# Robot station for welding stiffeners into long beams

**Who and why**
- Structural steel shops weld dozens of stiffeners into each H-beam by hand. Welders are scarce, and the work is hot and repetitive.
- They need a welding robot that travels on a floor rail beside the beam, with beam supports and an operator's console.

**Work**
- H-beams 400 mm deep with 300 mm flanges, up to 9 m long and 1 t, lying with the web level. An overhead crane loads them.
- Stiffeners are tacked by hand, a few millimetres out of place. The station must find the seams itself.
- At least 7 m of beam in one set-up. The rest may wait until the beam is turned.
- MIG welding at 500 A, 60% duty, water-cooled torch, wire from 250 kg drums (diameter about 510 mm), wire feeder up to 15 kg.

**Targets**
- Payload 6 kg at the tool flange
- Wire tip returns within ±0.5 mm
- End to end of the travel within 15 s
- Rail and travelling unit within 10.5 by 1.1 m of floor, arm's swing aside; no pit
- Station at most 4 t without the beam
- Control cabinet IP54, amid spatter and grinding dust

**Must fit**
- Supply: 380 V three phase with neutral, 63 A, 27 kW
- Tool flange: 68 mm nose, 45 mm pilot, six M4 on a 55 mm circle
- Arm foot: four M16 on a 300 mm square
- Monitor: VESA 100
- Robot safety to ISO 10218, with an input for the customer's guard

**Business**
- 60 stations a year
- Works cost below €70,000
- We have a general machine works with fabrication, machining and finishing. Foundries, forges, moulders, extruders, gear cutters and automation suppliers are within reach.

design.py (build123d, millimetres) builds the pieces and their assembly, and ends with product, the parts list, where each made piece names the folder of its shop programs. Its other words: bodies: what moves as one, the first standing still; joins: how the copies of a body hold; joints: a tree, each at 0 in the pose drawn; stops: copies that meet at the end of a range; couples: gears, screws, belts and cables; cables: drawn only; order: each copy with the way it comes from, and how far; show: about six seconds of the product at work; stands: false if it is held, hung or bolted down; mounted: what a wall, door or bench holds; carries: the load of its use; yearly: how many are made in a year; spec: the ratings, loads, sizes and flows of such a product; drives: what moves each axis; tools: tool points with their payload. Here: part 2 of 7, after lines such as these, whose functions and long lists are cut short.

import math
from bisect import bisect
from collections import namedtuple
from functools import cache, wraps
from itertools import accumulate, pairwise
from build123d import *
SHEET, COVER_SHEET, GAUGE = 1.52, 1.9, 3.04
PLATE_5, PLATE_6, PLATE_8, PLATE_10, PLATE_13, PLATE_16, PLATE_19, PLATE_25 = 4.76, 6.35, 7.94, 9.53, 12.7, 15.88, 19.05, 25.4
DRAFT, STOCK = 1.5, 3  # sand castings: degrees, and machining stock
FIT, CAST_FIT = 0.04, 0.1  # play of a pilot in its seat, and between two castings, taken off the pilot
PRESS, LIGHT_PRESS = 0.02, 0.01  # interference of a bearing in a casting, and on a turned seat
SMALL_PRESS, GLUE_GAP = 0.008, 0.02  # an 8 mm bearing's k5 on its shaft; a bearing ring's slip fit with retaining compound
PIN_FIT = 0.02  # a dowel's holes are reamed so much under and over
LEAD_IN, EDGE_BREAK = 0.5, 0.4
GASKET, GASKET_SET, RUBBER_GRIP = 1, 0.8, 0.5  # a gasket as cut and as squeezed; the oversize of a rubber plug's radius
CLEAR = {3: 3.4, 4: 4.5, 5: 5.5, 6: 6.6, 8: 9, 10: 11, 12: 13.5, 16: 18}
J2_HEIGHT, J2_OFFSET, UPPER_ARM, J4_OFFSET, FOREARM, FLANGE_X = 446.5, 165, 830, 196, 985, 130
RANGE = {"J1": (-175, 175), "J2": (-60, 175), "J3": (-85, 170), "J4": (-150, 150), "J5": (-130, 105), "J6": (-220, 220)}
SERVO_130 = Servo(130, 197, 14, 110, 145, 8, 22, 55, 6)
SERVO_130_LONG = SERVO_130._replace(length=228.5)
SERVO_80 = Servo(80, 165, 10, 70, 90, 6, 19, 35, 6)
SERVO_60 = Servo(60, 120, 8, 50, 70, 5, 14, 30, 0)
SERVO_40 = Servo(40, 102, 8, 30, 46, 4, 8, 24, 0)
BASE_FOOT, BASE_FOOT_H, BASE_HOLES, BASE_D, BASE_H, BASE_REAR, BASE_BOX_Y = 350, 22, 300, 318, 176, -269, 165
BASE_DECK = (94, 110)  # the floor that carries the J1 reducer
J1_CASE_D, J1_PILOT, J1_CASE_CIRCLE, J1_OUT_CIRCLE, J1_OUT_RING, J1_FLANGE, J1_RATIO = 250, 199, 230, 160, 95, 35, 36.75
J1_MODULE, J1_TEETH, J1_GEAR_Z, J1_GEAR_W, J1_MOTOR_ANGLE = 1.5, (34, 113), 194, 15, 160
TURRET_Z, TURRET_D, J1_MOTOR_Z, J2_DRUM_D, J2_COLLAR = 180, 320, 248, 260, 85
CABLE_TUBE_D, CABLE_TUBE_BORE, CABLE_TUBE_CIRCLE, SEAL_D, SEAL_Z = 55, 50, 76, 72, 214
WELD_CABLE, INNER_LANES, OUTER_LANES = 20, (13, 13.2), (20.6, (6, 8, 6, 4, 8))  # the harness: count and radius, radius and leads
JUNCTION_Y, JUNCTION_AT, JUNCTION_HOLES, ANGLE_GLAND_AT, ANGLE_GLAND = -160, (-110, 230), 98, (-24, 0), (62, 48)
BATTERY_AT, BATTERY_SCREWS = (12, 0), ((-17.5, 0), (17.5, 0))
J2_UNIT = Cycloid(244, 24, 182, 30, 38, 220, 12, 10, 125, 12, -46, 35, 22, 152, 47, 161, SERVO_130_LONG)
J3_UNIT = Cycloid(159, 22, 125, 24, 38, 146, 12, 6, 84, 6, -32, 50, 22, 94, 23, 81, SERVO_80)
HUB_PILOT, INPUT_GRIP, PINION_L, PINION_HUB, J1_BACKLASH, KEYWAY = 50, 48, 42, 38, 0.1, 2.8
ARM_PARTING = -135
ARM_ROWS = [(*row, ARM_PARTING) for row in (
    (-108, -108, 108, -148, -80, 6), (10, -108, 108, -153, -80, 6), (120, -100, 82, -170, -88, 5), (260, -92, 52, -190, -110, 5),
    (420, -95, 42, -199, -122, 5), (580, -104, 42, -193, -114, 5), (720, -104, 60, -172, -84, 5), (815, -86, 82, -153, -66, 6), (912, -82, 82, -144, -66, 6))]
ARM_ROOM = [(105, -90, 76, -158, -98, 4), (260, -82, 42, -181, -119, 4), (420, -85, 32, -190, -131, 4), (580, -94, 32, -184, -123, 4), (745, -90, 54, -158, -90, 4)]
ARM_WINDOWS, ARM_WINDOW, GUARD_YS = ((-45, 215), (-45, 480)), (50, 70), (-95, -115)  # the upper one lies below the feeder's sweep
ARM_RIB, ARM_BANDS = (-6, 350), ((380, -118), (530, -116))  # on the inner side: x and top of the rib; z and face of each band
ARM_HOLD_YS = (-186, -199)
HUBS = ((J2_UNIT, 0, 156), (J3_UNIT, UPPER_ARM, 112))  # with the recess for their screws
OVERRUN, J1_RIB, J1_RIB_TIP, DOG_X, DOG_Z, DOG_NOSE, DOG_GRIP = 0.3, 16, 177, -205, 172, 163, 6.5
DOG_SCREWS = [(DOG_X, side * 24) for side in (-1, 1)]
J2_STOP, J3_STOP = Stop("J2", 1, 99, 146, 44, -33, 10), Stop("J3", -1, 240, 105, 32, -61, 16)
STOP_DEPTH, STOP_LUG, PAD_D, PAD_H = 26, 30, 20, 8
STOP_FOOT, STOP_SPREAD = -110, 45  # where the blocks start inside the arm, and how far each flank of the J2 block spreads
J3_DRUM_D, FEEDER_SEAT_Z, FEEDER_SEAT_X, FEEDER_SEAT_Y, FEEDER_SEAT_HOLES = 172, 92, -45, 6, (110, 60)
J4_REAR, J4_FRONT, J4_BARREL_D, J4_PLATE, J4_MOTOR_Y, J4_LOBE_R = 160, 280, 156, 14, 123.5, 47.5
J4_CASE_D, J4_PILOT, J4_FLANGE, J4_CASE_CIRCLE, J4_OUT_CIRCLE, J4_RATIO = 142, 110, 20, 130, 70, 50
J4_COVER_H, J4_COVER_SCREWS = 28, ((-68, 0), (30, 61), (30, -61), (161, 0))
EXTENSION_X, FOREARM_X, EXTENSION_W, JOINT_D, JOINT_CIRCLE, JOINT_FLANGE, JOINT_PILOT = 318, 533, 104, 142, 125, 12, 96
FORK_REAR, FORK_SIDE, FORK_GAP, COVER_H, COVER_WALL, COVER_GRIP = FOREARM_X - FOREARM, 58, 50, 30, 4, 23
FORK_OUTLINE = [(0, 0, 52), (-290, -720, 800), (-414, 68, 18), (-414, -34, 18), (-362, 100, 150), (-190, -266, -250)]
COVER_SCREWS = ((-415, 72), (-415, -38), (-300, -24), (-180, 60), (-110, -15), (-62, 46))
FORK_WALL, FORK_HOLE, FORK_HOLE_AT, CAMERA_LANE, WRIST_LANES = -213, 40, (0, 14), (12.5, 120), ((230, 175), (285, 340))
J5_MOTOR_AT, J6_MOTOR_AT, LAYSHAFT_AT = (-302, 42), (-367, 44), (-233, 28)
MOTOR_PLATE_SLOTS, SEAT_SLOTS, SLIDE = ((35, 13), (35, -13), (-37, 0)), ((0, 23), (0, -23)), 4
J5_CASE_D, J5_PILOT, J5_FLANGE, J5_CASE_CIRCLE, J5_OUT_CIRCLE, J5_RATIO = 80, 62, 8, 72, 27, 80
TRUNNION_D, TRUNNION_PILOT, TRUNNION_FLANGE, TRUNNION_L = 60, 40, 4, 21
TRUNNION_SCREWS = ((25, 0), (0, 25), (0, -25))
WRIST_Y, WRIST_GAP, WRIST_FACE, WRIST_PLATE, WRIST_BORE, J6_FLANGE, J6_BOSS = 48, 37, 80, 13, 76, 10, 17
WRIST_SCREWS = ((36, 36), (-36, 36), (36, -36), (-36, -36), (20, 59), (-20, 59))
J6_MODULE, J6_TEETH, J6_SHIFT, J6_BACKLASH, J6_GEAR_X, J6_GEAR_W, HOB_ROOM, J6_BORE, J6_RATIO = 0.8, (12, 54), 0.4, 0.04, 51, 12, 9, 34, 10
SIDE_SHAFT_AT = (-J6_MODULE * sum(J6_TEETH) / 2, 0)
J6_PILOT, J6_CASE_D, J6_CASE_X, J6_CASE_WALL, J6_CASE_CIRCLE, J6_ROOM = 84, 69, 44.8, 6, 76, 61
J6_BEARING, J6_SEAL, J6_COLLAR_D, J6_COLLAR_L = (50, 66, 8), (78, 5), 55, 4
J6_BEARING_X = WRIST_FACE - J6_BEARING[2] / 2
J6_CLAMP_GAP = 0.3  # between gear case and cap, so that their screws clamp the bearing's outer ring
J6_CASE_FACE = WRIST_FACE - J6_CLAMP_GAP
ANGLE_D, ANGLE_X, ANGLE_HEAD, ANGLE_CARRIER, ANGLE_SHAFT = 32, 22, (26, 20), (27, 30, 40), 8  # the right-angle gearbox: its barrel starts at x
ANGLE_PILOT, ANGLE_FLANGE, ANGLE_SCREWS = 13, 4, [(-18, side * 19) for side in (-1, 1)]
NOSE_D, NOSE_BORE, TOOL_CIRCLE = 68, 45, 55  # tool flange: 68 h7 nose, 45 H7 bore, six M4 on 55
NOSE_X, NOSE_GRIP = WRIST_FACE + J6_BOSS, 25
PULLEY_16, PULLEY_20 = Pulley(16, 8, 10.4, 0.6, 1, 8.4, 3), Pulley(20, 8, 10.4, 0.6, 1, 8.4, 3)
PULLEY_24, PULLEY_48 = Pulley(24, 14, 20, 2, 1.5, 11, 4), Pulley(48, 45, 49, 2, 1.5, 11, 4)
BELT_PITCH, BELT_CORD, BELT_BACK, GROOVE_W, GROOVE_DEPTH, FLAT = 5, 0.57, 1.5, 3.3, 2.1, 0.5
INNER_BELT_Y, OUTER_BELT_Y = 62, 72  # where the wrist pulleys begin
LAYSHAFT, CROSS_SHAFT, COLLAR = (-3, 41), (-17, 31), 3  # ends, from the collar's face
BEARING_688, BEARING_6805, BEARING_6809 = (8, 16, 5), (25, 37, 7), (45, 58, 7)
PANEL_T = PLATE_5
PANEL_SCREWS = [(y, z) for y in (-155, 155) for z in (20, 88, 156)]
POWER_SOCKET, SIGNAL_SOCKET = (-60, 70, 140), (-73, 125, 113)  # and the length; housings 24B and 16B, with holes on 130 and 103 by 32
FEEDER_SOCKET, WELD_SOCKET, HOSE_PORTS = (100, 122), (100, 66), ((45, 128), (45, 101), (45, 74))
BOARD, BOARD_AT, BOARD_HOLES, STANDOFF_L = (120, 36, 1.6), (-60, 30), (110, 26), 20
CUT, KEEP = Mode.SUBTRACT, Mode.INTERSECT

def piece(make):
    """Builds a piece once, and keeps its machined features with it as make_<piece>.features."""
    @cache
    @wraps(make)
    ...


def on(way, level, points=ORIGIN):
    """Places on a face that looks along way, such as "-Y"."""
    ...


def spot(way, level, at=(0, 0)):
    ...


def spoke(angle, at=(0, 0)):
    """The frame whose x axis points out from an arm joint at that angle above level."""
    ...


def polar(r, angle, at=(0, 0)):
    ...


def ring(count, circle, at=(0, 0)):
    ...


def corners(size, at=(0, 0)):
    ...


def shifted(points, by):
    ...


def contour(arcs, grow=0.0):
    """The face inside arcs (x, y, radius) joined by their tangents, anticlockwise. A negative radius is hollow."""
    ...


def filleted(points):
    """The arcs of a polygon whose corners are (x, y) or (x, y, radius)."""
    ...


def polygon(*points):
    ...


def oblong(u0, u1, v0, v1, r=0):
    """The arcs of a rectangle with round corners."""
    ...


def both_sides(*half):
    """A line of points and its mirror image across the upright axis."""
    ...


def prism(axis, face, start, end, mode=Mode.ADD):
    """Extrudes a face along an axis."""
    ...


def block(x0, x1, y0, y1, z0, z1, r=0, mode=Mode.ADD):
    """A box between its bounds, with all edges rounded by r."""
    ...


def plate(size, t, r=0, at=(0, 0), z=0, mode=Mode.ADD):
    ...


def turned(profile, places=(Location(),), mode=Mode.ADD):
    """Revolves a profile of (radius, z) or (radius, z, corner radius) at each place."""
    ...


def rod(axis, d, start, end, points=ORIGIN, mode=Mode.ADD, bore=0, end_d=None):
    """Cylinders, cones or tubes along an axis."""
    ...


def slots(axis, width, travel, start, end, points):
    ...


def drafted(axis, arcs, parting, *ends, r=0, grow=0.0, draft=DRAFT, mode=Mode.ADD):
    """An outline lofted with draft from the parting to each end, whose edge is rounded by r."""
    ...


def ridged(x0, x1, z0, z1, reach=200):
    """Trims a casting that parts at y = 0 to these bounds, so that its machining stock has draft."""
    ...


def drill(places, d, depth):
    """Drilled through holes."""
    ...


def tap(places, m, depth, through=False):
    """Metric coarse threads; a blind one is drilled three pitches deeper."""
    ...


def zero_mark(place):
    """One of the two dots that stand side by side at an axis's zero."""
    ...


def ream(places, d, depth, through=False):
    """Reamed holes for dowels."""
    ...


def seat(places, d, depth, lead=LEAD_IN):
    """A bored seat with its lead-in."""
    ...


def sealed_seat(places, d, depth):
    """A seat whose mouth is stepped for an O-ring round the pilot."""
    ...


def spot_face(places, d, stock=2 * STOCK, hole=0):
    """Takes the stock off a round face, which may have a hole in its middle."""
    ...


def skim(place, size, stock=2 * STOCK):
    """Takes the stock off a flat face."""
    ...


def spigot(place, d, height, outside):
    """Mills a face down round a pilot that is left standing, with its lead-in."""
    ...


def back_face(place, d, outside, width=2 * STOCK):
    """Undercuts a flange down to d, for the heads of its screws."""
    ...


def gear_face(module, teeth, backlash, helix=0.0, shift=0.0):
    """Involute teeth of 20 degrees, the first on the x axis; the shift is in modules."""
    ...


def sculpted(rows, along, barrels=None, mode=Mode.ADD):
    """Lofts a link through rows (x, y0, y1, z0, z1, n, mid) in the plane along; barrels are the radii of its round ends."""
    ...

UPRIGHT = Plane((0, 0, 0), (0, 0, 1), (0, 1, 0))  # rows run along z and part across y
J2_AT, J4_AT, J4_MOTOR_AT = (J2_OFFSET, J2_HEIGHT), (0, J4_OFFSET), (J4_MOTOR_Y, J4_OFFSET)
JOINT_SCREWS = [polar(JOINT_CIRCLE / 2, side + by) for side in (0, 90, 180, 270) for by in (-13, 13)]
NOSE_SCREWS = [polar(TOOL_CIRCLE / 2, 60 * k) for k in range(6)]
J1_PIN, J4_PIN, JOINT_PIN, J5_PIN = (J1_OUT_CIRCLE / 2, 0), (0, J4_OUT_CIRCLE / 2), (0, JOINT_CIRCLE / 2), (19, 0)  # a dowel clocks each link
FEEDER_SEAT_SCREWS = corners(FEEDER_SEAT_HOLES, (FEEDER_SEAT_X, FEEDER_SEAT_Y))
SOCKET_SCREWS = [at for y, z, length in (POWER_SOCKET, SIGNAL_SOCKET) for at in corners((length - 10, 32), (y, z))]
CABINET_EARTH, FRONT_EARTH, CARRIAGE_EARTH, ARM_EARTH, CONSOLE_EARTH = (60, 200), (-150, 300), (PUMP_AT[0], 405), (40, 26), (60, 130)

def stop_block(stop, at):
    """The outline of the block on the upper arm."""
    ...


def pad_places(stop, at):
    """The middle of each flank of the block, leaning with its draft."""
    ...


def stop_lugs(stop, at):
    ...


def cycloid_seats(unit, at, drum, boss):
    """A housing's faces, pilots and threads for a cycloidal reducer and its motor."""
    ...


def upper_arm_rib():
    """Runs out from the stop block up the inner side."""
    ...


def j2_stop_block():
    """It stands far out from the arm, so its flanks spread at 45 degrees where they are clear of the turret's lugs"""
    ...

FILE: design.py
@cache
def upper_arm_skin():
    with BuildPart() as skin:
        sculpted(ARM_ROWS, UPRIGHT, barrels=(ARM_ROWS[0][2], ARM_ROWS[-1][2]))
        for unit, z, _ in HUBS:
            inner = unit.length - unit.face
            turned([(0, inner - 5), (unit.pilot / 2, inner - 5), (unit.pilot / 2 + 4, inner + 30), (0, inner + 30)], on("-Y", 0, [(0, z)]))
        add(j2_stop_block())
        drafted("Y", stop_block(J3_STOP, (0, UPPER_ARM)), STOP_FOOT, J3_STOP.y + PAD_D / 2 + 2, r=2, grow=(J3_STOP.y - STOP_FOOT) * math.tan(math.radians(DRAFT)))
        add(upper_arm_rib())
        for z, y in ARM_BANDS:
            drafted("Y", oblong(-76, 20, z - 4, z + 4, 3), ARM_PARTING, y, r=1.5)
    return skin.part


@cache
def upper_arm_room():
    w, h = ARM_WINDOW
    with BuildPart() as room:
        sculpted(ARM_ROOM, UPRIGHT)
        for x, z in ARM_WINDOWS:
            drafted("Y", oblong(x - w / 2, x + w / 2, z - h / 2, z + h / 2, 20), ARM_PARTING, -45)
        for unit, z, d in HUBS:
            floor = unit.length - unit.face + unit.hub + STOCK
            turned([(0, floor), (d / 2, floor, 4), (d / 2 + 2, -ARM_PARTING), (d / 2 + 0.5, 185), (0, 185)], on("-Y", 0, [(0, z)]))
    return room.part


@piece
def make_upper_arm():
    with BuildPart() as arm:
        add(upper_arm_skin())
        add(upper_arm_room(), mode=CUT)
        tap([spot("-Y", y, at) for y, at in zip(ARM_HOLD_YS, ARM_WINDOWS)], 8, 20, through=True)  # they hold the casting while it is machined and are plugged after
        for unit, z, d in HUBS:
            inner = unit.face - unit.length
            spot_face(on("+Y", inner, [(0, z)]), unit.d + 16)
            sealed_seat(on("+Y", inner, [(0, z)]), HUB_PILOT, unit.hub + STOCK + 2)
            drill(on("+Y", inner, ring(unit.out_count, unit.out_circle, (0, z))), CLEAR[10], unit.hub + STOCK)
            ream(on("+Y", inner, [(unit.out_circle / 2, z)]), 10 + PIN_FIT, 14)
            spot_face(on("-Y", inner - unit.hub, [(0, z)]), d - 6)
        for stop, z in ((J2_STOP, 0), (J3_STOP, UPPER_ARM)):
            tap(pad_places(stop, (0, z)), 6, 10)
            zero_mark(spot("+Y", stop.y + PAD_D / 2 + 2, polar(stop.r - 6, stop.angle, (0, z))))
    return arm.part


J4_PEAR = [(0, 0, J4_BARREL_D / 2), (J4_MOTOR_Y, 0, J4_LOBE_R)]
ELBOW_NECK = filleted([(10, 70, 16), (48, -62, 16), (262, 118, 40), (262, 170, 16), (168, 170, 16), (150, 92, 30)])


@cache
def elbow_skin():
    drum, r = J3_DRUM_D / 2, J4_BARREL_D / 2
    with BuildPart() as skin:
        prism("X", contour(shifted(J4_PEAR, J4_AT)), J4_REAR - 10, J4_REAR + 30)  # belt case with the J4 motor's lobe
        ridged(J4_REAR - 20, J4_REAR + J4_PLATE + 5.5, 0, 400)
        rod("X", 2 * r - 2, J4_REAR, J4_FRONT + 10, [J4_AT])
        ridged(J4_REAR - 5.5, J4_FRONT + 4, 0, 400)
        turned([(0, J3_UNIT.face - STOCK), (drum - 1, J3_UNIT.face - STOCK), (drum, 0), (drum - 1, 24, 20), (62, J3_UNIT.motor - 4, 6),
                (61, J3_UNIT.motor + STOCK), (0, J3_UNIT.motor + STOCK)], on("+Y", 0))
        drafted("Y", ELBOW_NECK, 0, 36, -30, r=8)
        drafted("Y", oblong(-118, 28, 68, FEEDER_SEAT_Z + 4, 8), 0, 48, -42, r=3)  # feeder seat
        drafted("Y", filleted([(-114, 80, 8), (-70, -30, 8), (-40, 80, 8)]), 0, 7, -7, r=3)  # its rib
        stop_lugs(J3_STOP, (0, 0))
    return skin.part


@cache
def elbow_room():
    """The J3 reducer's pocket, the J4 barrel's bore and the hollow of the neck"""
    with BuildPart() as room:
        drafted("Y", ELBOW_NECK, 0, 28, -22, r=4, grow=-8)
        rod("Y", J3_DRUM_D - 4, -40, 40, mode=CUT)
        turned([(0, J4_REAR - 50), (22, J4_REAR - 50), (22, J4_REAR + 14), (67, J4_REAR + 14, 12), (67, J4_FRONT - 36, 8), (52, J4_FRONT - 22),
                (52, J4_FRONT + 50), (0, J4_FRONT + 50)], on("+X", 0, [J4_AT]))
        turned([(0, -70), (58, -70), (59.5, J3_UNIT.face - STOCK), (58, 28, 10), (31, 30), (30, 80), (0, 80)], on("+Y", 0))
    return room.part


@piece
def make_elbow():
    with BuildPart() as elbow:
        add(elbow_skin())
        add(elbow_room(), mode=CUT)
        spot_face(on("-Y", J3_UNIT.face - 2 * STOCK), J3_DRUM_D + 4, 36, hole=140)
        cycloid_seats(J3_UNIT, (0, 0), J3_DRUM_D, 130)
        spot_face(on("+X", J4_FRONT, [J4_AT]), J4_BARREL_D + 4, hole=90)
        seat(on("+X", J4_FRONT, [J4_AT]), J4_PILOT, 17)
        tap(on("+X", J4_FRONT, ring(8, J4_CASE_CIRCLE, J4_AT)), 5, 12)
        spot_face(on("+X", J4_REAR + J4_PLATE, [J4_MOTOR_AT]), 86)
        skim(spot("-X", J4_REAR, (46, J4_OFFSET + 5)), (280, J4_BARREL_D + 14), 8)
        seat(on("-X", J4_REAR, [J4_AT]), BEARING_6809[1] - PRESS, BEARING_6809[2])
        seat(on("-X", J4_REAR + BEARING_6809[2], [J4_AT]), 53, 8, lead=0)
        seat(on("-X", J4_REAR, [J4_MOTOR_AT]), SERVO_60.pilot + 2, J4_PLATE + 6)  # the motor slides on its screws to tension the belt
        tap(on("-X", J4_REAR, ring(4, SERVO_60.circle, J4_MOTOR_AT)), 4, J4_PLATE, through=True)
        tap(on("-X", J4_REAR, shifted(J4_COVER_SCREWS, J4_AT)), 4, 9)
        skim(spot("+Z", FEEDER_SEAT_Z, (FEEDER_SEAT_X, 0)), (160, 110))
        tap(on("+Z", FEEDER_SEAT_Z, FEEDER_SEAT_SCREWS), 8, 16)
        zero_mark(spoke(J3_STOP.angle) * spot("+X", J3_DRUM_D / 2 - 0.5, (-26, 0)))
        zero_mark(spot("+Z", J4_OFFSET + J4_BARREL_D / 2 - 1, (J4_FRONT - 6, 0)))
    return elbow.part


@cache
def extension_skin():
    length, half = FOREARM_X - EXTENSION_X, EXTENSION_W / 2
    rows = [(4, -half, half, -half, half, 2.2), (45, -half, half, -half, half, 5), (length - 55, -half, half, -half, half, 5), (length - 8, -half, half, -half, half, 2.6)]
    with BuildPart() as skin:
        sculpted(rows, Plane((0, 0, 0), (1, 0, 0), (0, 1, 0)))
        turned([(0, -10), (58, -10), (58, 14, 3), (0, 18)], on("+X", 0))
        turned([(0, length - JOINT_FLANGE - 6), (JOINT_D / 2, length - JOINT_FLANGE - 2.5), (JOINT_D / 2, length + 10), (0, length + 10)], on("+X", 0))
        ridged(-4, length + 4, -200, 200)
        for side in (-1, 1):
            drafted("Y", oblong(48, length - 58, -28, 28, 10), side * (half + 6), side * (half - 3), draft=10, mode=CUT)  # sunk panel
    return skin.part


@cache
def extension_room():
    length = FOREARM_X - EXTENSION_X
    with BuildPart() as room:
        turned([(0, -50), (21, -50), (21, JOINT_FLANGE), (44, JOINT_FLANGE, 3), (44, length + 50), (0, length + 50)], on("+X", 0))
    return room.part


@piece
def make_extension():
    length = FOREARM_X - EXTENSION_X
    with BuildPart() as extension:
        add(extension_skin())
        add(extension_room(), mode=CUT)
        spot_face(on("+X", length), JOINT_D + 6, hole=76)
        seat(on("+X", length), JOINT_PILOT, 5)
        drill(on("+X", length, JOINT_SCREWS), CLEAR[6], JOINT_FLANGE + 3)
        spot_face(on("-X", 0), 122, hole=36)
        seat(on("-X", 0), HUB_PILOT, JOINT_FLANGE + 1)
        drill(on("-X", 0, ring(8, J4_OUT_CIRCLE)), CLEAR[6], JOINT_FLANGE)
        ream(on("-X", 0, [J4_PIN]), 6 - PIN_FIT, 8)  # blind, so that the pin is shut in between flange and reducer
        ream(on("+X", length, [JOINT_PIN]), 6 + PIN_FIT, JOINT_FLANGE + 3, through=True)
        zero_mark(spot("+Z", 58, (6, 0)))
        back_face(spot("+X", length - JOINT_FLANGE), JOINT_CIRCLE - 12, JOINT_D)
    return extension.part


@cache
def forearm_skin():
    with BuildPart() as skin:
        turned([(0, FORK_REAR - 20), (JOINT_D / 2, FORK_REAR - 20), (JOINT_D / 2, FORK_REAR + 20.5, 3), (0, FORK_REAR + 28)], on("+X", 0))
        ridged(FORK_REAR - 8, 0, -200, 200)
        drafted("Y", FORK_OUTLINE, 0, FORK_SIDE + STOCK, -FORK_SIDE - STOCK, grow=1.5)
    return skin.part


@cache
def forearm_room():
    """The fork's slot, and the motor room with its cable way and two motor windows."""
    slot = both_sides((FORK_GAP, 90), (FORK_GAP, -92, 8), (38, -108, 8), (38, -205, 37))
    with BuildPart() as room:
        drafted("Y", FORK_OUTLINE, 0, 49, -49, r=5, grow=-6)
        block(FORK_WALL, 100, -60, 60, -100, 100, mode=CUT)
        prism("Z", polygon(*((x, y, *r) for y, x, *r in slot)), -90, 110)
        rod("X", FORK_HOLE, -220, -180, [FORK_HOLE_AT])
        rod("X", 70, FORK_REAR - 60, FORK_REAR + 40)
        rod("Y", 57, 40, 90, [J5_MOTOR_AT], end_d=54)
        rod("Y", 54, -90, -40, [J6_MOTOR_AT], end_d=57)
    return room.part


@piece
def make_forearm():
    cheek = FORK_SIDE - FORK_GAP
    with BuildPart() as forearm:
        add(forearm_skin())
        add(forearm_room(), mode=CUT)
        for way, y, motor in (("+Y", FORK_SIDE, J5_MOTOR_AT), ("-Y", -FORK_SIDE, J6_MOTOR_AT)):
            skim(spot(way, y, (-180, 15)), (508, 190), 19)
            tap(on(way, y, [*COVER_SCREWS, *shifted(MOTOR_PLATE_SLOTS, motor)]), 4, 11)
        seat(on("+Y", FORK_SIDE), J5_PILOT, cheek + 1)
        tap(on("+Y", FORK_SIDE, ring(6, J5_CASE_CIRCLE)), 3, cheek, through=True)
        seat(on("-Y", -FORK_SIDE), TRUNNION_PILOT, cheek + 1)
        tap(on("-Y", -FORK_SIDE, TRUNNION_SCREWS), 4, cheek, through=True)
        seat(on("-Y", -FORK_SIDE, [LAYSHAFT_AT]), 28, 10)
        tap(on("-Y", -FORK_SIDE, shifted(SEAT_SLOTS, LAYSHAFT_AT)), 4, 11)
        spot_face(on("-X", FORK_REAR - 4), JOINT_D + 6, hole=60)
        spigot(spot("-X", FORK_REAR - 4), JOINT_PILOT - CAST_FIT, 4, JOINT_D + 6)
        tap(on("-X", FORK_REAR, JOINT_SCREWS), 6, 10)
        ream(on("-X", FORK_REAR, [JOINT_PIN]), 6 - PIN_FIT, 8)
        zero_mark(spot("+X", FORK_OUTLINE[0][2], ((FORK_SIDE + FORK_GAP) / 2, 0)))
    return forearm.part


def flipped(points):
    return [(u, -v, *rest) for u, v, *rest in reversed(points)]


Cover = namedtuple("Cover", "outline height screws")
J4_COVER, J6_COVER = Cover(J4_PEAR, J4_COVER_H, J4_COVER_SCREWS), Cover(FORK_OUTLINE, COVER_H, COVER_SCREWS)
J5_COVER = Cover(flipped(FORK_OUTLINE), COVER_H, flipped(COVER_SCREWS))


def cover_skin(kind):
    with BuildPart() as skin:
        drafted("Z", kind.outline, -STOCK, kind.height, r=6, draft=2)
    return skin.part


def cover_lug(outline, at):
    wall = contour(outline).outer_wire().closest_points(Vector(*at))[0]
    return [(*at, 6), (wall.X, wall.Y, 8)]


def cover_room(kind):
    """The inside of a dished cover, with a lug on the wall at each screw."""
    with BuildPart() as room:
        drafted("Z", kind.outline, -STOCK, kind.height - COVER_WALL, -20, r=3, grow=-COVER_WALL, draft=2)
        for at in kind.screws:
            drafted("Z", cover_lug(kind.outline, at), -STOCK, kind.height, -21, draft=-2, mode=CUT)
    return room.part


def cover(kind, bore=0):
    with BuildPart() as lid:
        add(cover_skin(kind))
        add(cover_room(kind), mode=CUT)
        box = lid.part.bounding_box()
        skim(spot("-Z", 0, (round(box.center().X), round(box.center().Y))), (round(box.size.X) + 20, round(box.size.Y) + 20))
        drill(on("-Z", 0, kind.screws), CLEAR[4], kind.height)
        spot_face(on("+Z", COVER_GRIP, kind.screws), 8, 8)
        if bore:
            seat(on("+Z", kind.height + 1), bore, COVER_WALL + 2, lead=0)
    return lid.part


@piece
def make_j4_cover():
    return cover(J4_COVER, bore=38)


@piece
def make_j5_cover():
    return cover(J5_COVER)


@piece
def make_j6_cover():
    return cover(J6_COVER)


@piece
def make_cover_gasket():
    with BuildPart() as gasket:
        prism("Z", contour(FORK_OUTLINE), 0, GASKET)
        prism("Z", contour(FORK_OUTLINE, -COVER_WALL), 0, GASKET, CUT)
        for at in COVER_SCREWS:
            prism("Z", contour(cover_lug(FORK_OUTLINE, at)), 0, GASKET)
        prism("Z", contour(FORK_OUTLINE), 0, GASKET, KEEP)
        rod("Z", CLEAR[4], 0, GASKET, COVER_SCREWS, CUT)
    return gasket.part


@cache
def wrist_skin():
    front, back, side = WRIST_FACE + STOCK, WRIST_FACE - WRIST_PLATE, WRIST_Y + 4
    outline = filleted(both_sides((side, -48, 20), (side, 47, 16), (30, 48, 5), (28, 68, 9)))
    with BuildPart() as skin:
        prism("Y", contour([(0, 0, 27), (back - 6, -38, -6), (back, -60, 0), (front, -60, 0), (front, 80, 0), (back, 80, 0), (back - 6, 38, -6)]), -60, 60)
        drafted("X", outline, front, -30, draft=1.1, mode=KEEP)
        prism("Z", polygon((-40, WRIST_GAP - 1.5), (back, WRIST_GAP - 4.5, 4), (back, 4.5 - WRIST_GAP, 4), (-40, 1.5 - WRIST_GAP)), -90, 90, CUT)
    return skin.part


@piece
def make_wrist():
    arm = WRIST_Y - WRIST_GAP
    with BuildPart() as wrist:
        add(wrist_skin())
        skim(spot("+X", WRIST_FACE, (0, 10)), (130, 140))
        seat(on("+X", WRIST_FACE), J6_PILOT, 11)
        seat(on("+X", WRIST_FACE - 11), WRIST_BORE, 41, lead=0)
        seat(on("+X", WRIST_FACE, [SIDE_SHAFT_AT]), ANGLE_D + 1, WRIST_FACE - ANGLE_X + 0.5, lead=0)  # room for the J6 gearbox
        tap(on("+X", WRIST_FACE, WRIST_SCREWS), 4, 8)
        skim(spot("-X", 30), (2 * WRIST_GAP, 100), 60)
        skim(spot("+Y", WRIST_Y, (27, 0)), (130, 120))
        seat(on("+Y", WRIST_Y), 14, arm + 1)
        drill(on("+Y", WRIST_Y, ring(6, J5_OUT_CIRCLE)), CLEAR[4], arm)
        ream(on("+Y", WRIST_Y, [J5_PIN]), 4 + PIN_FIT, arm, through=True)
        zero_mark(spot("+Y", WRIST_Y, (FORK_OUTLINE[0][2] + 6, 0)))
        skim(spot("-Y", -WRIST_Y, (27, 0)), (130, 120))
        seat(on("-Y", -WRIST_Y), BEARING_6805[1] - PRESS, BEARING_6805[2])
        seat(on("-Y", BEARING_6805[2] - WRIST_Y), 34, arm - BEARING_6805[2] + 1, lead=0)
    return wrist.part


# ======== Motors: flanged AC servos with brake and absolute encoder; the flange is z = 0 and the shaft points down

def plugs(servo):
    """Where the power and brake plug and the encoder plug end, as y, z. The small motors have flat ones."""
    half, cap = servo.frame / 2, round(0.78 * servo.length)
    return (1.4 * half if servo.frame > 60 else half + 6, cap - 0.32 * half), (half + 6, (cap + servo.length) / 2 + 2)


def stator(servo):
    half, length, head = servo.frame / 2, servo.length, 1.5 * servo.screw + 3
    cap = round(0.78 * length)
    with BuildPart() as case:
        plate(servo.frame, servo.flange, r=half / 5)
        rod("Z", servo.pilot - FIT, -6 if servo.frame > 80 else -3, 0)
        flat = servo.circle / math.sqrt(2) - half - head / math.sqrt(2)
        prism("Z", polygon(*both_sides((flat, -half), (half, -flat), (half, flat), (flat, half))), servo.flange, cap)
        turned([(0, cap), (0.95 * half, cap), (0.95 * half, cap + 6), (0.68 * half, cap + 8), (0.64 * half, length, half / 8), (0, length)])
        rod("Z", servo.shaft + 0.2, -6, cap + 16, mode=CUT)
        rod("Z", half + 1, servo.flange + 6, cap - 20, mode=CUT)
        for y, z in plugs(servo):
            rod("Y", 0.4 * half, 0.55 * half, y, [(0, z)])
        if servo == SERVO_80:
            with BuildSketch(Plane.XY.offset(servo.flange + 8)):  # cooling ribs
                with PolarLocations(half, 4):
                    with GridLocations(0, 8, 1, 4):
                        Rectangle(4, 3)
            extrude(amount=cap - servo.flange - 36, mode=CUT)
        if servo.frame > 40:
            rod("Z", CLEAR[servo.screw], 0, servo.flange, ring(4, servo.circle), CUT)
        else:
            tap(on("-Z", 0, ring(4, servo.circle)), servo.screw, servo.flange - 1, through=True)
    return case.part


def rotor(servo):
    r, cap, core = servo.shaft / 2 - FIT / 4, round(0.78 * servo.length), servo.frame / 4
    with BuildPart() as shaft:
        turned([(0, -servo.reach), (r - LEAD_IN, -servo.reach), (r, LEAD_IN - servo.reach), (r, servo.flange + 6.2), (core, servo.flange + 6.2),
                (core, cap - 20.2), (r, cap - 20.2), (r, cap + 15), (0, cap + 15)])
        if servo.key:
            block(0, servo.shaft / 2 + 2.5, FIT - servo.key / 2, servo.key / 2 - FIT, 2 - servo.reach, -8)
            tap(on("-Z", -servo.reach), 6, 16)
        else:
            block(servo.shaft / 2 - FLAT, r + 1, -r, r, -servo.reach, -6, mode=CUT)
    return shaft.part


@piece
def make_servo_130_stator():
    return stator(SERVO_130)


@piece
def make_servo_130_rotor():
    return rotor(SERVO_130)


@piece
def make_j2_stator():
    return stator(SERVO_130_LONG)


@piece
def make_j2_rotor():
    return rotor(SERVO_130_LONG)


@piece
def make_j3_stator():
    return stator(SERVO_80)


@piece
def make_j3_rotor():
    return rotor(SERVO_80)


@piece
def make_j4_stator():
    return stator(SERVO_60)


@piece
def make_j4_rotor():
    return rotor(SERVO_60)


@piece
def make_wrist_stator():
    return stator(SERVO_40)


@piece
def make_wrist_rotor():
    return rotor(SERVO_40)


# ======== Reducers, with their main bearings and seals inside; z = 0 is the face that the case is bolted to

def keyed_bore(servo, start, end):
    rod("Z", servo.shaft, start, end, mode=CUT)
    block(0, servo.shaft / 2 + KEYWAY, -servo.key / 2, servo.key / 2, start, end, mode=CUT)  # DIN 6885 keyway


@piece
def make_j1_case():
    with BuildPart() as case:
        turned([(80, 6), (J1_PILOT / 2 - FIT, 6), (J1_PILOT / 2 - FIT, 0), (J1_CASE_D / 2, 0), (J1_CASE_D / 2, -J1_FLANGE), (102, -J1_FLANGE), (102, -44), (80, -44),
                (80, -30), (87, -30), (87, -10), (80, -10)])  # with the main bearings' race
        rod("Z", CLEAR[10], -J1_FLANGE, 0, ring(14, J1_CASE_CIRCLE), CUT)
    return case.part


@piece
def make_j1_output():
    low, r = BASE_DECK[1] - TURRET_Z, (J1_PILOT - FIT) / 2
    with BuildPart() as carrier:
        turned([(37.6, low), (r - 1, low), (r, low + 1), (r, -44.1), (79.9, -44.1), (79.9, -29.9), (86.9, -29.9), (86.9, -10.1), (79.9, -10.1),
                (79.9, 6), (37.6, 6), (37.6, -45.9), (41.1, -45.9), (41.1, -50.1), (37.6, -50.1)])
        tap(on("-Z", low, ring(6, J1_OUT_CIRCLE)), 12, 17)
        ream(on("-Z", low, [J1_PIN]), 10 - PIN_FIT, 12)
    return carrier.part


@piece
def make_j1_centre_gear():
    z = J1_GEAR_Z - TURRET_Z
    with BuildPart() as gear:
        prism("Z", gear_face(J1_MODULE, J1_TEETH[1], J1_BACKLASH), z, z + J1_GEAR_W)
        turned([(0, -50), (41, -50), (41, -46), (37.5, -46), (37.5, 6.1), (45, 6.1), (45, z), (0, z)])
        rod("Z", CABLE_TUBE_D + 5, -50, z + J1_GEAR_W, mode=CUT)
    return gear.part


@piece
def make_j1_pinion():
    hub = PINION_HUB / 2
    with BuildPart() as pinion:
        prism("Z", gear_face(J1_MODULE, J1_TEETH[0], J1_BACKLASH), 0, J1_GEAR_W + 2)
        turned([(0, J1_GEAR_W + 2), (hub, J1_GEAR_W + 2), (hub, PINION_L - LEAD_IN), (hub - LEAD_IN, PINION_L), (0, PINION_L)])
        keyed_bore(SERVO_130, 0, PINION_L)
        tap(on("-X", -hub, [(0, PINION_L - 10)]), 6, 8, through=True)
    return pinion.part


def cycloid_case(unit):
    r = (unit.pilot - FIT) / 2
    with BuildPart() as case:
        turned([(r - 14, -unit.sunk), (r - 1, -unit.sunk), (r, 1 - unit.sunk), (r, 0), (unit.d / 2, 0), (unit.d / 2, unit.flange), (r - 14, unit.flange)])
        rod("Z", CLEAR[unit.screw], 0, unit.flange, ring(unit.count, unit.circle), CUT)
    return case.part


def cycloid_output(unit):
    r, pilot = unit.pilot / 2, (HUB_PILOT - FIT) / 2
    with BuildPart() as carrier:
        turned([(19.1, -unit.sunk), (r - 14.1, -unit.sunk), (r - 14.1, unit.flange + 0.1), (r, unit.flange + 0.1), (r, unit.length), (pilot, unit.length),
                (pilot, unit.length + 5), (12, unit.length + 5), (12, -19.9), (19.1, -19.9)])
        tap(on("+Z", unit.length, ring(unit.out_count, unit.out_circle)), 10, 22)
        ream(on("+Z", unit.length, [(unit.out_circle / 2, 0)]), 10 - PIN_FIT, 12)
    return carrier.part


def cycloid_input(unit):
    """The input gear: keyed on the motor's shaft and drawn onto its end by a centre screw."""
    end = unit.face - unit.motor + unit.servo.reach
    start = end - unit.servo.reach + 10
    with BuildPart() as gear:
        turned([(CLEAR[6] / 2, start), (19, start), (19, -20), (11, -20), (11, end + INPUT_GRIP), (CLEAR[6] / 2, end + INPUT_GRIP)])
        keyed_bore(unit.servo, start, end)
    return gear.part


@piece
def make_j2_case():
    return cycloid_case(J2_UNIT)


@piece
def make_j2_output():
    return cycloid_output(J2_UNIT)


@piece
def make_j2_input():
    return cycloid_input(J2_UNIT)


@piece
def make_j3_case():
    return cycloid_case(J3_UNIT)


@piece
def make_j3_output():
    return cycloid_output(J3_UNIT)


@piece
def make_j3_input():
    return cycloid_input(J3_UNIT)


@piece
def make_j4_case():
    r = (J4_PILOT - FIT) / 2
    with BuildPart() as case:
        turned([(22.6, -16), (r - 1, -16), (r, -15), (r, 0), (J4_CASE_D / 2, 0), (J4_CASE_D / 2, J4_FLANGE), (46, J4_FLANGE), (46, -10), (22.6, -10)])
        rod("Z", CLEAR[5], 0, J4_FLANGE, ring(8, J4_CASE_CIRCLE), CUT)
    return case.part


@piece
def make_j4_output():
    """The flexspline's flange, with the liner that shields the cables from the fast hollow shaft."""
    face, pilot, rear = EXTENSION_X - J4_FRONT, (HUB_PILOT - FIT) / 2, J4_REAR - J4_COVER_H - J4_FRONT
    with BuildPart() as flange:
        turned([(16.5, rear), (17.7, rear), (17.7, 12), (41, 12), (41, -8), (45.9, -8), (45.9, J4_FLANGE + 0.1), (58, J4_FLANGE + 0.1), (58, face),
                (pilot, face), (pilot, face + 4), (16.5, face + 4)])
        tap(on("+Z", face, ring(8, J4_OUT_CIRCLE)), 6, 15)
        ream(on("+Z", face, [J4_PIN]), 6 + PIN_FIT, 9)
    return flange.part

@piece
def make_j4_input():
    """The hollow shaft, 45 g6, slides through its rear bearing with retaining compound, so that no press force reaches the wave generator."""
    rear, r = J4_REAR - J4_FRONT, (BEARING_6809[0] - GLUE_GAP) / 2
    with BuildPart() as shaft:
        turned([(18.2, rear - 16), (r - LEAD_IN, rear - 16), (r, rear - 15.5), (r, -9.9), (40.5, -9.9), (40.5, 11.9), (18.2, 11.9)])
        block(PULLEY_48.bore / 2 - FLAT, r + 1, -10, 10, rear - 16, rear - 2, mode=CUT)
    return shaft.part


@piece
def make_j5_case():
    r, top = (J5_PILOT - FIT) / 2, OUTER_BELT_Y - FORK_SIDE - 1
    with BuildPart() as case:
        turned([(23, -6), (r - LEAD_IN, -6), (r, -5.5), (r, 0), (J5_CASE_D / 2, 0), (J5_CASE_D / 2, J5_FLANGE), (27, J5_FLANGE), (27, top), (4.1, top), (4.1, 10), (23, 10)])
        rod("Z", CLEAR[3], 0, J5_FLANGE, ring(6, J5_CASE_CIRCLE), CUT)
    return case.part


@piece
def make_j5_output():
    face = WRIST_Y - FORK_SIDE
    with BuildPart() as flange:
        turned([(0, face - 3), (7 - FIT / 2, face - 3), (7 - FIT / 2, face), (27, face), (27, -6.1), (22.9, -6.1), (22.9, 3.9), (0, 3.9)])
        tap(on("-Z", face, ring(6, J5_OUT_CIRCLE)), 4, 8)
        ream(on("-Z", face, [J5_PIN]), 4 + GLUE_GAP, 6)  # the pin is set with retaining compound, as the output bearing takes no press force
    return flange.part


@piece
def make_j5_input():
    with BuildPart() as shaft:
        turned([(0, 4), (21, 4), (21, 9.9), (3.99, 9.9), (3.99, SERVO_40.reach), (0, SERVO_40.reach)])
        block(4 - FLAT, 5, -4, 4, 15, SERVO_40.reach, mode=CUT)
    return shaft.part


# ======== The sixth axis: a right-angle gearbox on the J5 axis, then a spur pair to the hollow flange; z runs out from the wrist centre

def j6_gear_blank(stock=0):
    """From the teeth, past the hob's run-out and the journal, to the head that the seal runs on and the nose's pilot."""
    bore, tip, neck = J6_BORE / 2, J6_MODULE * (J6_TEETH[1] / 2 + 1 - J6_SHIFT), J6_GEAR_X + J6_GEAR_W + HOB_ROOM
    journal, shoulder, head, pilot = (J6_BEARING[0] + LIGHT_PRESS) / 2 + stock, J6_BEARING_X + J6_BEARING[2], NOSE_D / 2 + stock, (NOSE_BORE - FIT) / 2 + stock
    return [(bore + 1, J6_GEAR_X), (tip, J6_GEAR_X), (tip, neck), (journal - LEAD_IN, neck), (journal, neck + LEAD_IN), (journal, shoulder), (J6_COLLAR_D / 2, shoulder),
            (J6_COLLAR_D / 2, shoulder + 3), (head - 1, shoulder + 3), (head, shoulder + 4), (head, NOSE_X), (pilot, NOSE_X), (pilot, NOSE_X + 2.5), (pilot - LEAD_IN, NOSE_X + 3),
            (bore + 1, NOSE_X + 3), (bore, NOSE_X + 2), (bore, J6_GEAR_X + 1)]


J6_NECK_D = J6_MODULE * (J6_TEETH[1] - 4)


@piece
def make_j6_gear():
    neck = J6_GEAR_X + J6_GEAR_W
    with BuildPart() as gear:
        turned(j6_gear_blank())
        rod("Z", NOSE_D, neck, neck + HOB_ROOM, mode=CUT, bore=J6_NECK_D)
        with BuildSketch(Plane.XY.offset(J6_GEAR_X)):
            Circle(NOSE_D / 2)
            add(gear_face(J6_MODULE, J6_TEETH[1], J6_BACKLASH, shift=-J6_SHIFT), mode=CUT)
        extrude(amount=J6_GEAR_W, mode=CUT)
        tap(on("+Z", NOSE_X, NOSE_SCREWS), 4, 6.2)
    return gear.part


def j6_flange_blank():
    bore, r = NOSE_BORE / 2, NOSE_D / 2
    return [(bore + LEAD_IN, NOSE_X), (r, NOSE_X), (r, FLANGE_X - LEAD_IN), (r - LEAD_IN, FLANGE_X), (bore + LEAD_IN, FLANGE_X), (bore, FLANGE_X - LEAD_IN), (bore, NOSE_X + LEAD_IN)]


@piece
def make_tool_flange():
    with BuildPart() as flange:
        turned(j6_flange_blank())
        seat(on("+Z", FLANGE_X, NOSE_SCREWS), 8, FLANGE_X - NOSE_X - NOSE_GRIP, lead=0)
        drill(on("+Z", NOSE_X + NOSE_GRIP, NOSE_SCREWS), CLEAR[4], NOSE_GRIP)
        tap(on("+Z", FLANGE_X, ring(6, TOOL_CIRCLE)), 4, 10)
    return flange.part


def j6_collar_blank():
    bore = (J6_BEARING[0] - 2 * PRESS) / 2
    return [(bore, 0), (J6_COLLAR_D / 2, 0), (J6_COLLAR_D / 2, J6_COLLAR_L), (bore + LEAD_IN, J6_COLLAR_L), (bore, J6_COLLAR_L - LEAD_IN)]


@piece
def make_j6_collar():
    """Shrunk on behind the bearing"""
    with BuildPart() as collar:
        turned(j6_collar_blank())
    return collar.part


def j6_gear_case_blank():
    r, seat_r, lip, floor = (J6_PILOT - CAST_FIT) / 2, J6_BEARING[1] / 2, WRIST_FACE - J6_CASE_WALL, J6_CASE_X + J6_CASE_WALL
    return [(J6_BORE / 2 + LEAD_IN, J6_CASE_X), (J6_CASE_D / 2, J6_CASE_X), (J6_CASE_D / 2, lip), (r - LEAD_IN, lip), (r, lip + LEAD_IN), (r, J6_CASE_FACE), (seat_r + LEAD_IN, J6_CASE_FACE),
            (seat_r, J6_CASE_FACE - LEAD_IN), (seat_r, J6_BEARING_X), (J6_ROOM / 2, J6_BEARING_X), (J6_ROOM / 2, floor), (J6_BORE / 2, floor), (J6_BORE / 2, J6_CASE_X + LEAD_IN)]


@piece
def make_j6_gear_case():
    """Shuts the greased spur pair in and carries the gearbox; the bearing's outer ring centres it on the cap"""
    with BuildPart() as case:
        turned(j6_gear_case_blank())
        seat(on("-Z", J6_CASE_X, [SIDE_SHAFT_AT]), ANGLE_PILOT, J6_CASE_WALL + J6_GEAR_W + 2)  # it runs on as the pinion's room
        tap(on("-Z", J6_CASE_X, ANGLE_SCREWS), 3, J6_CASE_WALL, through=True)
        drill(on("+Z", J6_CASE_FACE, ring(6, J6_CASE_CIRCLE)), CLEAR[3], J6_CASE_WALL - J6_CLAMP_GAP)
    return case.part


@piece
def make_wrist_bush():
    """Keeps the torch cable off the gear case's edge"""
    r = J6_BORE / 2
    with BuildPart() as liner:
        turned([(r - 2, 0, 1.5), (r, 0), (r, J6_CASE_WALL), (r - 2, J6_CASE_WALL, 1.5)])
    return liner.part


@piece
def make_j6_cap():
    """The eared plate on the wrist's face, with a stepped boss round the seal and the zero mark between its two upper screws."""
    ear, lug = WRIST_SCREWS[0], WRIST_SCREWS[4]
    half = [(ear[0], -ear[1], 6.5), (0, 0, WRIST_Y), (*ear, 6.5), (33, 49, -6), (*lug, 6.5)]
    ears, (seal, seal_w) = WRIST_FACE + J6_FLANGE, J6_SEAL
    with BuildPart() as lid:
        prism("Z", contour([(0, 0, WRIST_Y), *both_sides(*half)]), WRIST_FACE - 1, NOSE_X + 1)
        skim(spot("-Z", WRIST_FACE, (0, 10)), (110, 130), 1)
        seat(on("-Z", WRIST_FACE), J6_BEARING[1], J6_BEARING[2] / 2)
        seat(on("-Z", J6_BEARING_X + J6_BEARING[2]), J6_ROOM, 3, lead=0)
        tap(on("-Z", WRIST_FACE, ring(6, J6_CASE_CIRCLE)), 3, 7)
        skim(spot("+Z", NOSE_X, (0, 10)), (110, 130), 1.1)
        spigot(spot("+Z", NOSE_X), 85, 2, 138)
        spigot(spot("+Z", NOSE_X - 2), 91, NOSE_X - 2 - ears, 138)
        seat(on("+Z", NOSE_X), seal, seal_w)
        seat(on("+Z", NOSE_X - seal_w), NOSE_D + 2, 5.5, lead=0)
        drill(on("+Z", ears, WRIST_SCREWS), CLEAR[4], J6_FLANGE)
        zero_mark(spot("+Z", ears, (0, 52)))
    return lid.part


@piece
def make_j6_gearbox_case():
    """A bevel pair in the head turns the corner at the input's small torque; the planetary stage in the barrel bears the output's."""
    y, flange, barrel_arc = SIDE_SHAFT_AT[0], J6_CASE_X - ANGLE_FLANGE, (*SIDE_SHAFT_AT, ANGLE_D / 2)
    (head, width), (carrier, start, end) = ANGLE_HEAD, ANGLE_CARRIER
    with BuildPart() as case:
        prism("X", contour([(0, 0, head / 2), (width / 2, ANGLE_X, 0), (-width / 2, ANGLE_X, 0)]), y - width / 2, y + width / 2)
        rod("Z", ANGLE_D, ANGLE_X, flange, [SIDE_SHAFT_AT])
        prism("Z", contour([arc for at in ANGLE_SCREWS for arc in ((*at, 4), barrel_arc)]), flange, J6_CASE_X)
        rod("Z", ANGLE_PILOT - FIT, J6_CASE_X, J6_CASE_X + 5, [SIDE_SHAFT_AT])
        rod("Z", ANGLE_SHAFT + 0.1, 0, J6_GEAR_X, [SIDE_SHAFT_AT], CUT)
        rod("Z", carrier + 1, start - 0.1, end + 0.1, [SIDE_SHAFT_AT], CUT)
        rod("X", 16.2, -WRIST_GAP, -21.9, mode=CUT)
        rod("Z", CLEAR[3], flange, J6_CASE_X, ANGLE_SCREWS, CUT)
    return case.part


@piece
def make_j6_pinion():
    """The gearbox's planet carrier and output shaft, with the teeth cut on its end."""
    with BuildPart() as shaft:
        rod("Z", ANGLE_SHAFT, 8.2, J6_GEAR_X)
        rod("Z", *ANGLE_CARRIER)
        prism("Z", gear_face(J6_MODULE, J6_TEETH[0], J6_BACKLASH, shift=J6_SHIFT), J6_GEAR_X, J6_GEAR_X + J6_GEAR_W + 1)
    return shaft.part


@piece
def make_j6_gearbox_input():
    with BuildPart() as hub:
        rod("Y", 16, -35, -22, bore=8)
        block(4 - FLAT + FIT, 5, -35, -22, -3, 3)
    return hub.part


# ======== Belt drives, shafts and bearings of the wrist

def pulley_radius(kind):
    return round(kind.teeth * BELT_PITCH / 2 / math.pi - BELT_CORD, 2)


def pulley_middle(kind):
    return kind.boss_h + kind.rim + kind.width / 2


def pulley(kind):
    """The flat in its bore carries the torque; the set screw only keeps it in place."""
    r, bore, start = pulley_radius(kind), kind.bore / 2, kind.boss_h + kind.rim
    with BuildPart() as wheel:
        turned([(bore, 0), (kind.boss / 2, 0), (kind.boss / 2, kind.boss_h), (r + 2, kind.boss_h), (r + 2, start), (r, start), (r, start + kind.width),
                (bore + LEAD_IN, start + kind.width), (bore, start + kind.width - LEAD_IN)])
        block(bore - FLAT + FIT / 4, bore + 1, -0.6 * bore, 0.6 * bore, start, start + kind.width - LEAD_IN)
        with BuildSketch(Plane.XY.offset(start)):
            with PolarLocations(r - GROOVE_DEPTH + GROOVE_W, kind.teeth):
                SlotOverall(2 * GROOVE_W, GROOVE_W)
        extrude(amount=kind.width, mode=CUT)
        tap(on("+X", r, [(0, pulley_middle(kind))]), kind.screw, r - bore, through=True)
    return wheel.part


@piece
def make_pulley_16():
    return pulley(PULLEY_16)


@piece
def make_pulley_20():
    return pulley(PULLEY_20)


@piece
def make_pulley_24():
    return pulley(PULLEY_24)


@piece
def make_pulley_48():
    return pulley(PULLEY_48)


def belt(axis, middle, *wheels):
    arcs, half = [(*at, pulley_radius(kind)) for at, kind in wheels], math.floor(wheels[0][1].width - 0.1) / 2
    with BuildPart() as band:
        prism(axis, contour(arcs, BELT_BACK), middle - half, middle + half)
        prism(axis, contour(arcs), middle - half, middle + half, CUT)
    return band.part


@piece
def make_j4_belt():
    return belt("X", J4_REAR - pulley_middle(PULLEY_48), (J4_AT, PULLEY_48), (J4_MOTOR_AT, PULLEY_24))


@piece
def make_j5_belt():
    return belt("Y", OUTER_BELT_Y + pulley_middle(PULLEY_20), ((0, 0), PULLEY_20), (J5_MOTOR_AT, PULLEY_16))


@piece
def make_j6_motor_belt():
    return belt("Y", -OUTER_BELT_Y - pulley_middle(PULLEY_20), (LAYSHAFT_AT, PULLEY_20), (J6_MOTOR_AT, PULLEY_16))


@piece
def make_j6_wrist_belt():
    return belt("Y", -INNER_BELT_Y - pulley_middle(PULLEY_20), ((0, 0), PULLEY_20), (LAYSHAFT_AT, PULLEY_16))


@piece
def make_motor_flange():
    with BuildPart() as flange:
        prism("Z", contour([(38, 14, 8), (-18, 17, 7), (-39, 0, 8), (-18, -17, 7), (38, -14, 8)]), 0, PLATE_5)
        slots("Z", 5, (SLIDE, 0), 0, PLATE_5, MOTOR_PLATE_SLOTS)
        seat(on("+Z", PLATE_5), SERVO_40.pilot, PLATE_5 + 0.5)
        drill(on("+Z", PLATE_5, ring(4, SERVO_40.circle)), CLEAR[4], PLATE_5)
    return flange.part


def bearing_bores(stock=0):
    """The inside of a housing for two 688 bearings, from its flange inward."""
    _, d, width = BEARING_688
    top, low, r = TRUNNION_FLANGE, TRUNNION_FLANGE - TRUNNION_L, (d + GLUE_GAP) / 2 - stock
    return [(r + LEAD_IN, top), (r, top - LEAD_IN), (r, top - width), (7, top - width), (7, low + width), (r, low + width), (r, low + LEAD_IN), (r + LEAD_IN, low)]


def trunnion_blank(stock=0):
    low, shoulder, r = TRUNNION_FLANGE - TRUNNION_L, WRIST_Y - FORK_SIDE, (TRUNNION_PILOT - FIT) / 2
    journal, cheek = (BEARING_6805[0] + LIGHT_PRESS) / 2 + stock, FORK_GAP - FORK_SIDE
    return [(journal - LEAD_IN, low), (journal, low + LEAD_IN), (journal, shoulder), (14, shoulder), (14, cheek), (r - LEAD_IN, cheek), (r, cheek + LEAD_IN), (r, 0),
            (TRUNNION_D / 2, 0), (TRUNNION_D / 2, TRUNNION_FLANGE), *bearing_bores(stock)]


def bearing_seat_blank():
    low = TRUNNION_FLANGE - TRUNNION_L
    return [(11.5 - LEAD_IN, low), (11.5, low + LEAD_IN), (11.5, 0), (29, 0), (29, TRUNNION_FLANGE), *bearing_bores()]


@piece
def make_trunnion():
    with BuildPart() as trunnion:
        turned(trunnion_blank())
        drill(on("+Z", TRUNNION_FLANGE, TRUNNION_SCREWS), CLEAR[4], TRUNNION_FLANGE)
    return trunnion.part


@piece
def make_bearing_seat():
    with BuildPart() as housing:
        turned(bearing_seat_blank())
        slots("Z", CLEAR[4], (SLIDE, 0), 0, TRUNNION_FLANGE, SEAT_SLOTS)
    return housing.part


def shaft_blank(start, end, stock=0):
    """An 8 mm shaft whose collar, under z = 0, bears on the inner bearing. The bearings are pressed on by their inner rings, with a sleeve between; the pulleys slide on."""
    r, journal = 3.99, (BEARING_688[0] + SMALL_PRESS) / 2 + stock
    tail = [(r - LEAD_IN, start), (r, start + LEAD_IN), (r, -COLLAR)] if start < -COLLAR else []
    return [(0, start), *tail, (5.2, -COLLAR), (5.2, 0), (journal, 0), (journal, TRUNNION_L), (r, TRUNNION_L + 0.2), (r, end - LEAD_IN), (r - LEAD_IN, end), (0, end)]


@piece
def make_layshaft():
    with BuildPart() as shaft:
        turned(shaft_blank(*LAYSHAFT))
        skim(spot("+X", 4 - FLAT, (0, TRUNNION_L + 16)), (30, 30), 2)
    return shaft.part


@piece
def make_cross_shaft():
    with BuildPart() as shaft:
        turned(shaft_blank(*CROSS_SHAFT))
        for z in (TRUNNION_L + 16, -20):
            skim(spot("+X", 4 - FLAT, (0, z)), (30, 30), 2)
    return shaft.part


def bearing_ring(size, outer):
    bore, d, width = size
    split = bore + 0.32 * (d - bore)
    r0, r1 = ((split + 0.2) / 2, d / 2) if outer else (bore / 2, split / 2)
    with BuildPart() as race:
        turned([(r0, 0, 0.3), (r1, 0, 0.3), (r1, width, 0.3), (r0, width, 0.3)])
    return race.part


@piece
def make_cable_tube():
    with BuildPart() as tube:
        turned(cable_tube_blank())
        drill(on("-Z", -5, ring(3, CABLE_TUBE_CIRCLE)), CLEAR[4], 5)
    return tube.part


def cable_tube_blank():
    r, bore, top = (CABLE_TUBE_D - FIT) / 2, CABLE_TUBE_BORE / 2, SEAL_Z + 12 - BASE_DECK[0]
    return [(bore + 1, -5), (43, -5), (43, 0), (r, 0), (r, top - 2), (r - 1, top), (bore + 1, top), (bore, top - 1), (bore, -4)]


def plain_ring(d, bore, height):
    with BuildPart() as sleeve:
        rod("Z", d, 0, height, bore=bore)
    return sleeve.part


def shaft_seal(shaft, d, width):
    r, bore = d / 2 + 0.15, shaft / 2
    with BuildPart() as seal:
        turned([(bore + 1, 0), (r, 0), (r, width, 0.5), (bore + 1, width), (bore + 1, 0.6 * width), (bore - RUBBER_GRIP, width / 4)])
    return seal.part


def inner(k):
    """A lead's place in the harness: round the welding cable, or outside that ring."""
    return polar(INNER_LANES[1], k * 360 / INNER_LANES[0])


def outer(k):
    return polar(OUTER_LANES[0], (k + 0.5) * 360 / len(OUTER_LANES[1]))


@piece
def make_harness_boot():
    """Shuts the cable tube's mouth against spatter and dust"""
    with BuildPart() as boot:
        rod("Z", CABLE_TUBE_D + 3 + 2 * RUBBER_GRIP, 0, 8, bore=2 * INNER_LANES[1] + 6)
        for k, d in enumerate(OUTER_LANES[1]):
            rod("Z", d, 0, 8, [outer(k)], CUT)
    return boot.part


@piece
def make_window_guard():
    """Lines a window of the upper arm, so that the harness doesn't chafe on the casting"""
    w, h = ARM_WINDOW
    with BuildPart() as guard:
        for inset, mode in ((0.3, Mode.ADD), (3, CUT)):
            prism("Z", contour(oblong(-w / 2, w / 2, -h / 2, h / 2, 20), -inset), -20, 0, mode)
    return guard.part


@piece
def make_stop_dog():
    """Its flanks lie along the turret's rib at each end of J1's swing."""
    swing = math.radians(180 - RANGE["J1"][1] - OVERRUN)
    flank = [(r * math.tan(swing) - J1_RIB / 2 / math.cos(swing), -r) for r in (DOG_NOSE, J1_RIB_TIP + 8)]
    with BuildPart() as dog:
        outline = both_sides((*flank[0], 2), (*flank[1], 6), (38, flank[1][1], 8), (38, DOG_X - 20, 8))
        prism("Z", polygon(*((x, y, r) for y, x, r in outline)), 0, PLATE_19)
        seat(on("+Z", PLATE_19, DOG_SCREWS), 20, PLATE_19 - DOG_GRIP, lead=0)
        drill(on("+Z", DOG_GRIP, DOG_SCREWS), CLEAR[12], DOG_GRIP)
    return dog.part


@piece
def make_stop_pad():
    with BuildPart() as pad:
        turned([(0, -8), (3, -8), (3, 0), (PAD_D / 2, 0), (PAD_D / 2, PAD_H, 3), (0, PAD_H)])
    return pad.part


@piece
def make_hub_cap():
    r = HUB_PILOT / 2 + RUBBER_GRIP
    with BuildPart() as cap:
        turned([(0, 0), (r, 0, 1), (r, -7), (r - 2, -7), (r - 2, -2), (0, -2)])
    return cap.part


@piece
def make_fork_bush():
    """Keeps spatter out of the motor room; the torch cable and the camera's lead slide in it."""
    with BuildPart() as grommet:
        rod("Z", FORK_HOLE + 2, 0, 12, bore=19)
        rod("Z", 7, 0, 12, [polar(*CAMERA_LANE)], CUT)
    return grommet.part


# ======== Connectors and the board in the base; z points out of the panel

@piece
def make_connector_panel():
    with BuildPart() as panel:
        prism("Z", contour(oblong(2 - BASE_BOX_Y, BASE_BOX_Y - 2, 3, BASE_H - 4, 6)), -PANEL_T, 0)
        for y, z, length in (POWER_SOCKET, SIGNAL_SOCKET):
            plate((length - 24, 35), PANEL_T, 3, (y, z), -PANEL_T, CUT)
        rod("Z", 30, -PANEL_T, 0, [FEEDER_SOCKET, WELD_SOCKET], CUT)
        rod("Z", CLEAR[5], -PANEL_T, 0, PANEL_SCREWS, CUT)
        tap(on("+Z", 0, [*SOCKET_SCREWS, *corners(36, FEEDER_SOCKET), *corners(36, WELD_SOCKET)]), 4, PANEL_T, through=True)
        tap(on("+Z", 0, corners(BOARD_HOLES, BOARD_AT)), 3, PANEL_T, through=True)
        rod("Z", 12.5, -PANEL_T, 0, HOSE_PORTS, CUT)
        rod("Z", CLEAR[6], -PANEL_T, 0, [ARM_EARTH], CUT)
    return panel.part


def heavy_connector(length):
    """A rectangular bulkhead housing with its keyed hood plugged in."""
    with BuildPart() as plug:
        plate((length, 42), 5, 4)
        plate((length - 26, 30), 18, 3, z=-18)
        block(14 - length / 2, length / 2 - 14, -20, 20, 1, 62, r=3)
        rod("Z", 34, 60, 78)
        rod("Z", CLEAR[4], 0, 5, corners((length - 10, 32)), CUT)
    return plug.part


@piece
def make_round_connector():
    with BuildPart() as plug:
        plate(46, 5, 5)
        turned([(0, -18), (14.5, -18), (14.5, 16), (18, 16), (18, 40), (11, 62), (0, 62)])
        rod("Z", CLEAR[4], 0, 5, corners(36), CUT)
    return plug.part


def bulkhead(d, wall):
    """A gland or hose coupling whose thread points down through a wall."""
    with BuildPart() as fitting:
        with BuildSketch():
            RegularPolygon(0.8 * d, 6)
        extrude(amount=0.4 * d)
        turned([(0, -wall - 7), (d / 2, -wall - 7), (d / 2, 0), (0.6 * d, 0), (0.6 * d, 1.3 * d, d / 5), (0, 1.3 * d)])
        rod("Z", 0.75 * d, -wall - 7, 1.3 * d, mode=CUT)
    return fitting.part


@piece
def make_angle_gland():
    out, up = ANGLE_GLAND
    with BuildPart() as gland:
        add(bulkhead(12, GAUGE))
        with BuildLine() as neck:
            FilletPolyline((0, 0, 10), (0, 0, out), (0, up, out), radius=16)
        with BuildSketch(Plane.XY.offset(10)):
            Circle(6.5)
            Circle(4.5, mode=CUT)
        sweep(path=neck.line)
        rod("Y", 22, 20, up, [(0, out)], bore=10)
    return gland.part


def panel_nut(d):
    with BuildPart() as nut:
        with BuildSketch():
            RegularPolygon(0.8 * d, 6)
            Circle(d / 2, mode=CUT)
        extrude(amount=5)
    return nut.part


@piece
def make_brake_board():
    with BuildPart() as board:
        plate(BOARD[:2], BOARD[2])
        rod("Z", 3.2, 0, BOARD[2], corners(BOARD_HOLES), CUT)
    return board.part


@piece
def make_standoff():
    with BuildPart() as pillar:
        with BuildSketch():
            RegularPolygon(2.75, 6, major_radius=False)
        extrude(amount=STANDOFF_L)
        rod("Z", 3, -4, 0)
        tap(on("+Z", STANDOFF_L), 3, 8)
    return pillar.part


@piece
def make_junction_lid():
    with BuildPart() as lid:
        plate((116, 62), GAUGE, 10)
        rod("Z", CLEAR[5], 0, GAUGE, [(side * JUNCTION_HOLES / 2, 0) for side in (-1, 1)], CUT)
        rod("Z", 12.5, 0, GAUGE, [ANGLE_GLAND_AT], CUT)
        tap(on("+Z", GAUGE, shifted(BATTERY_SCREWS, BATTERY_AT)), 3, GAUGE, through=True)
    return lid.part
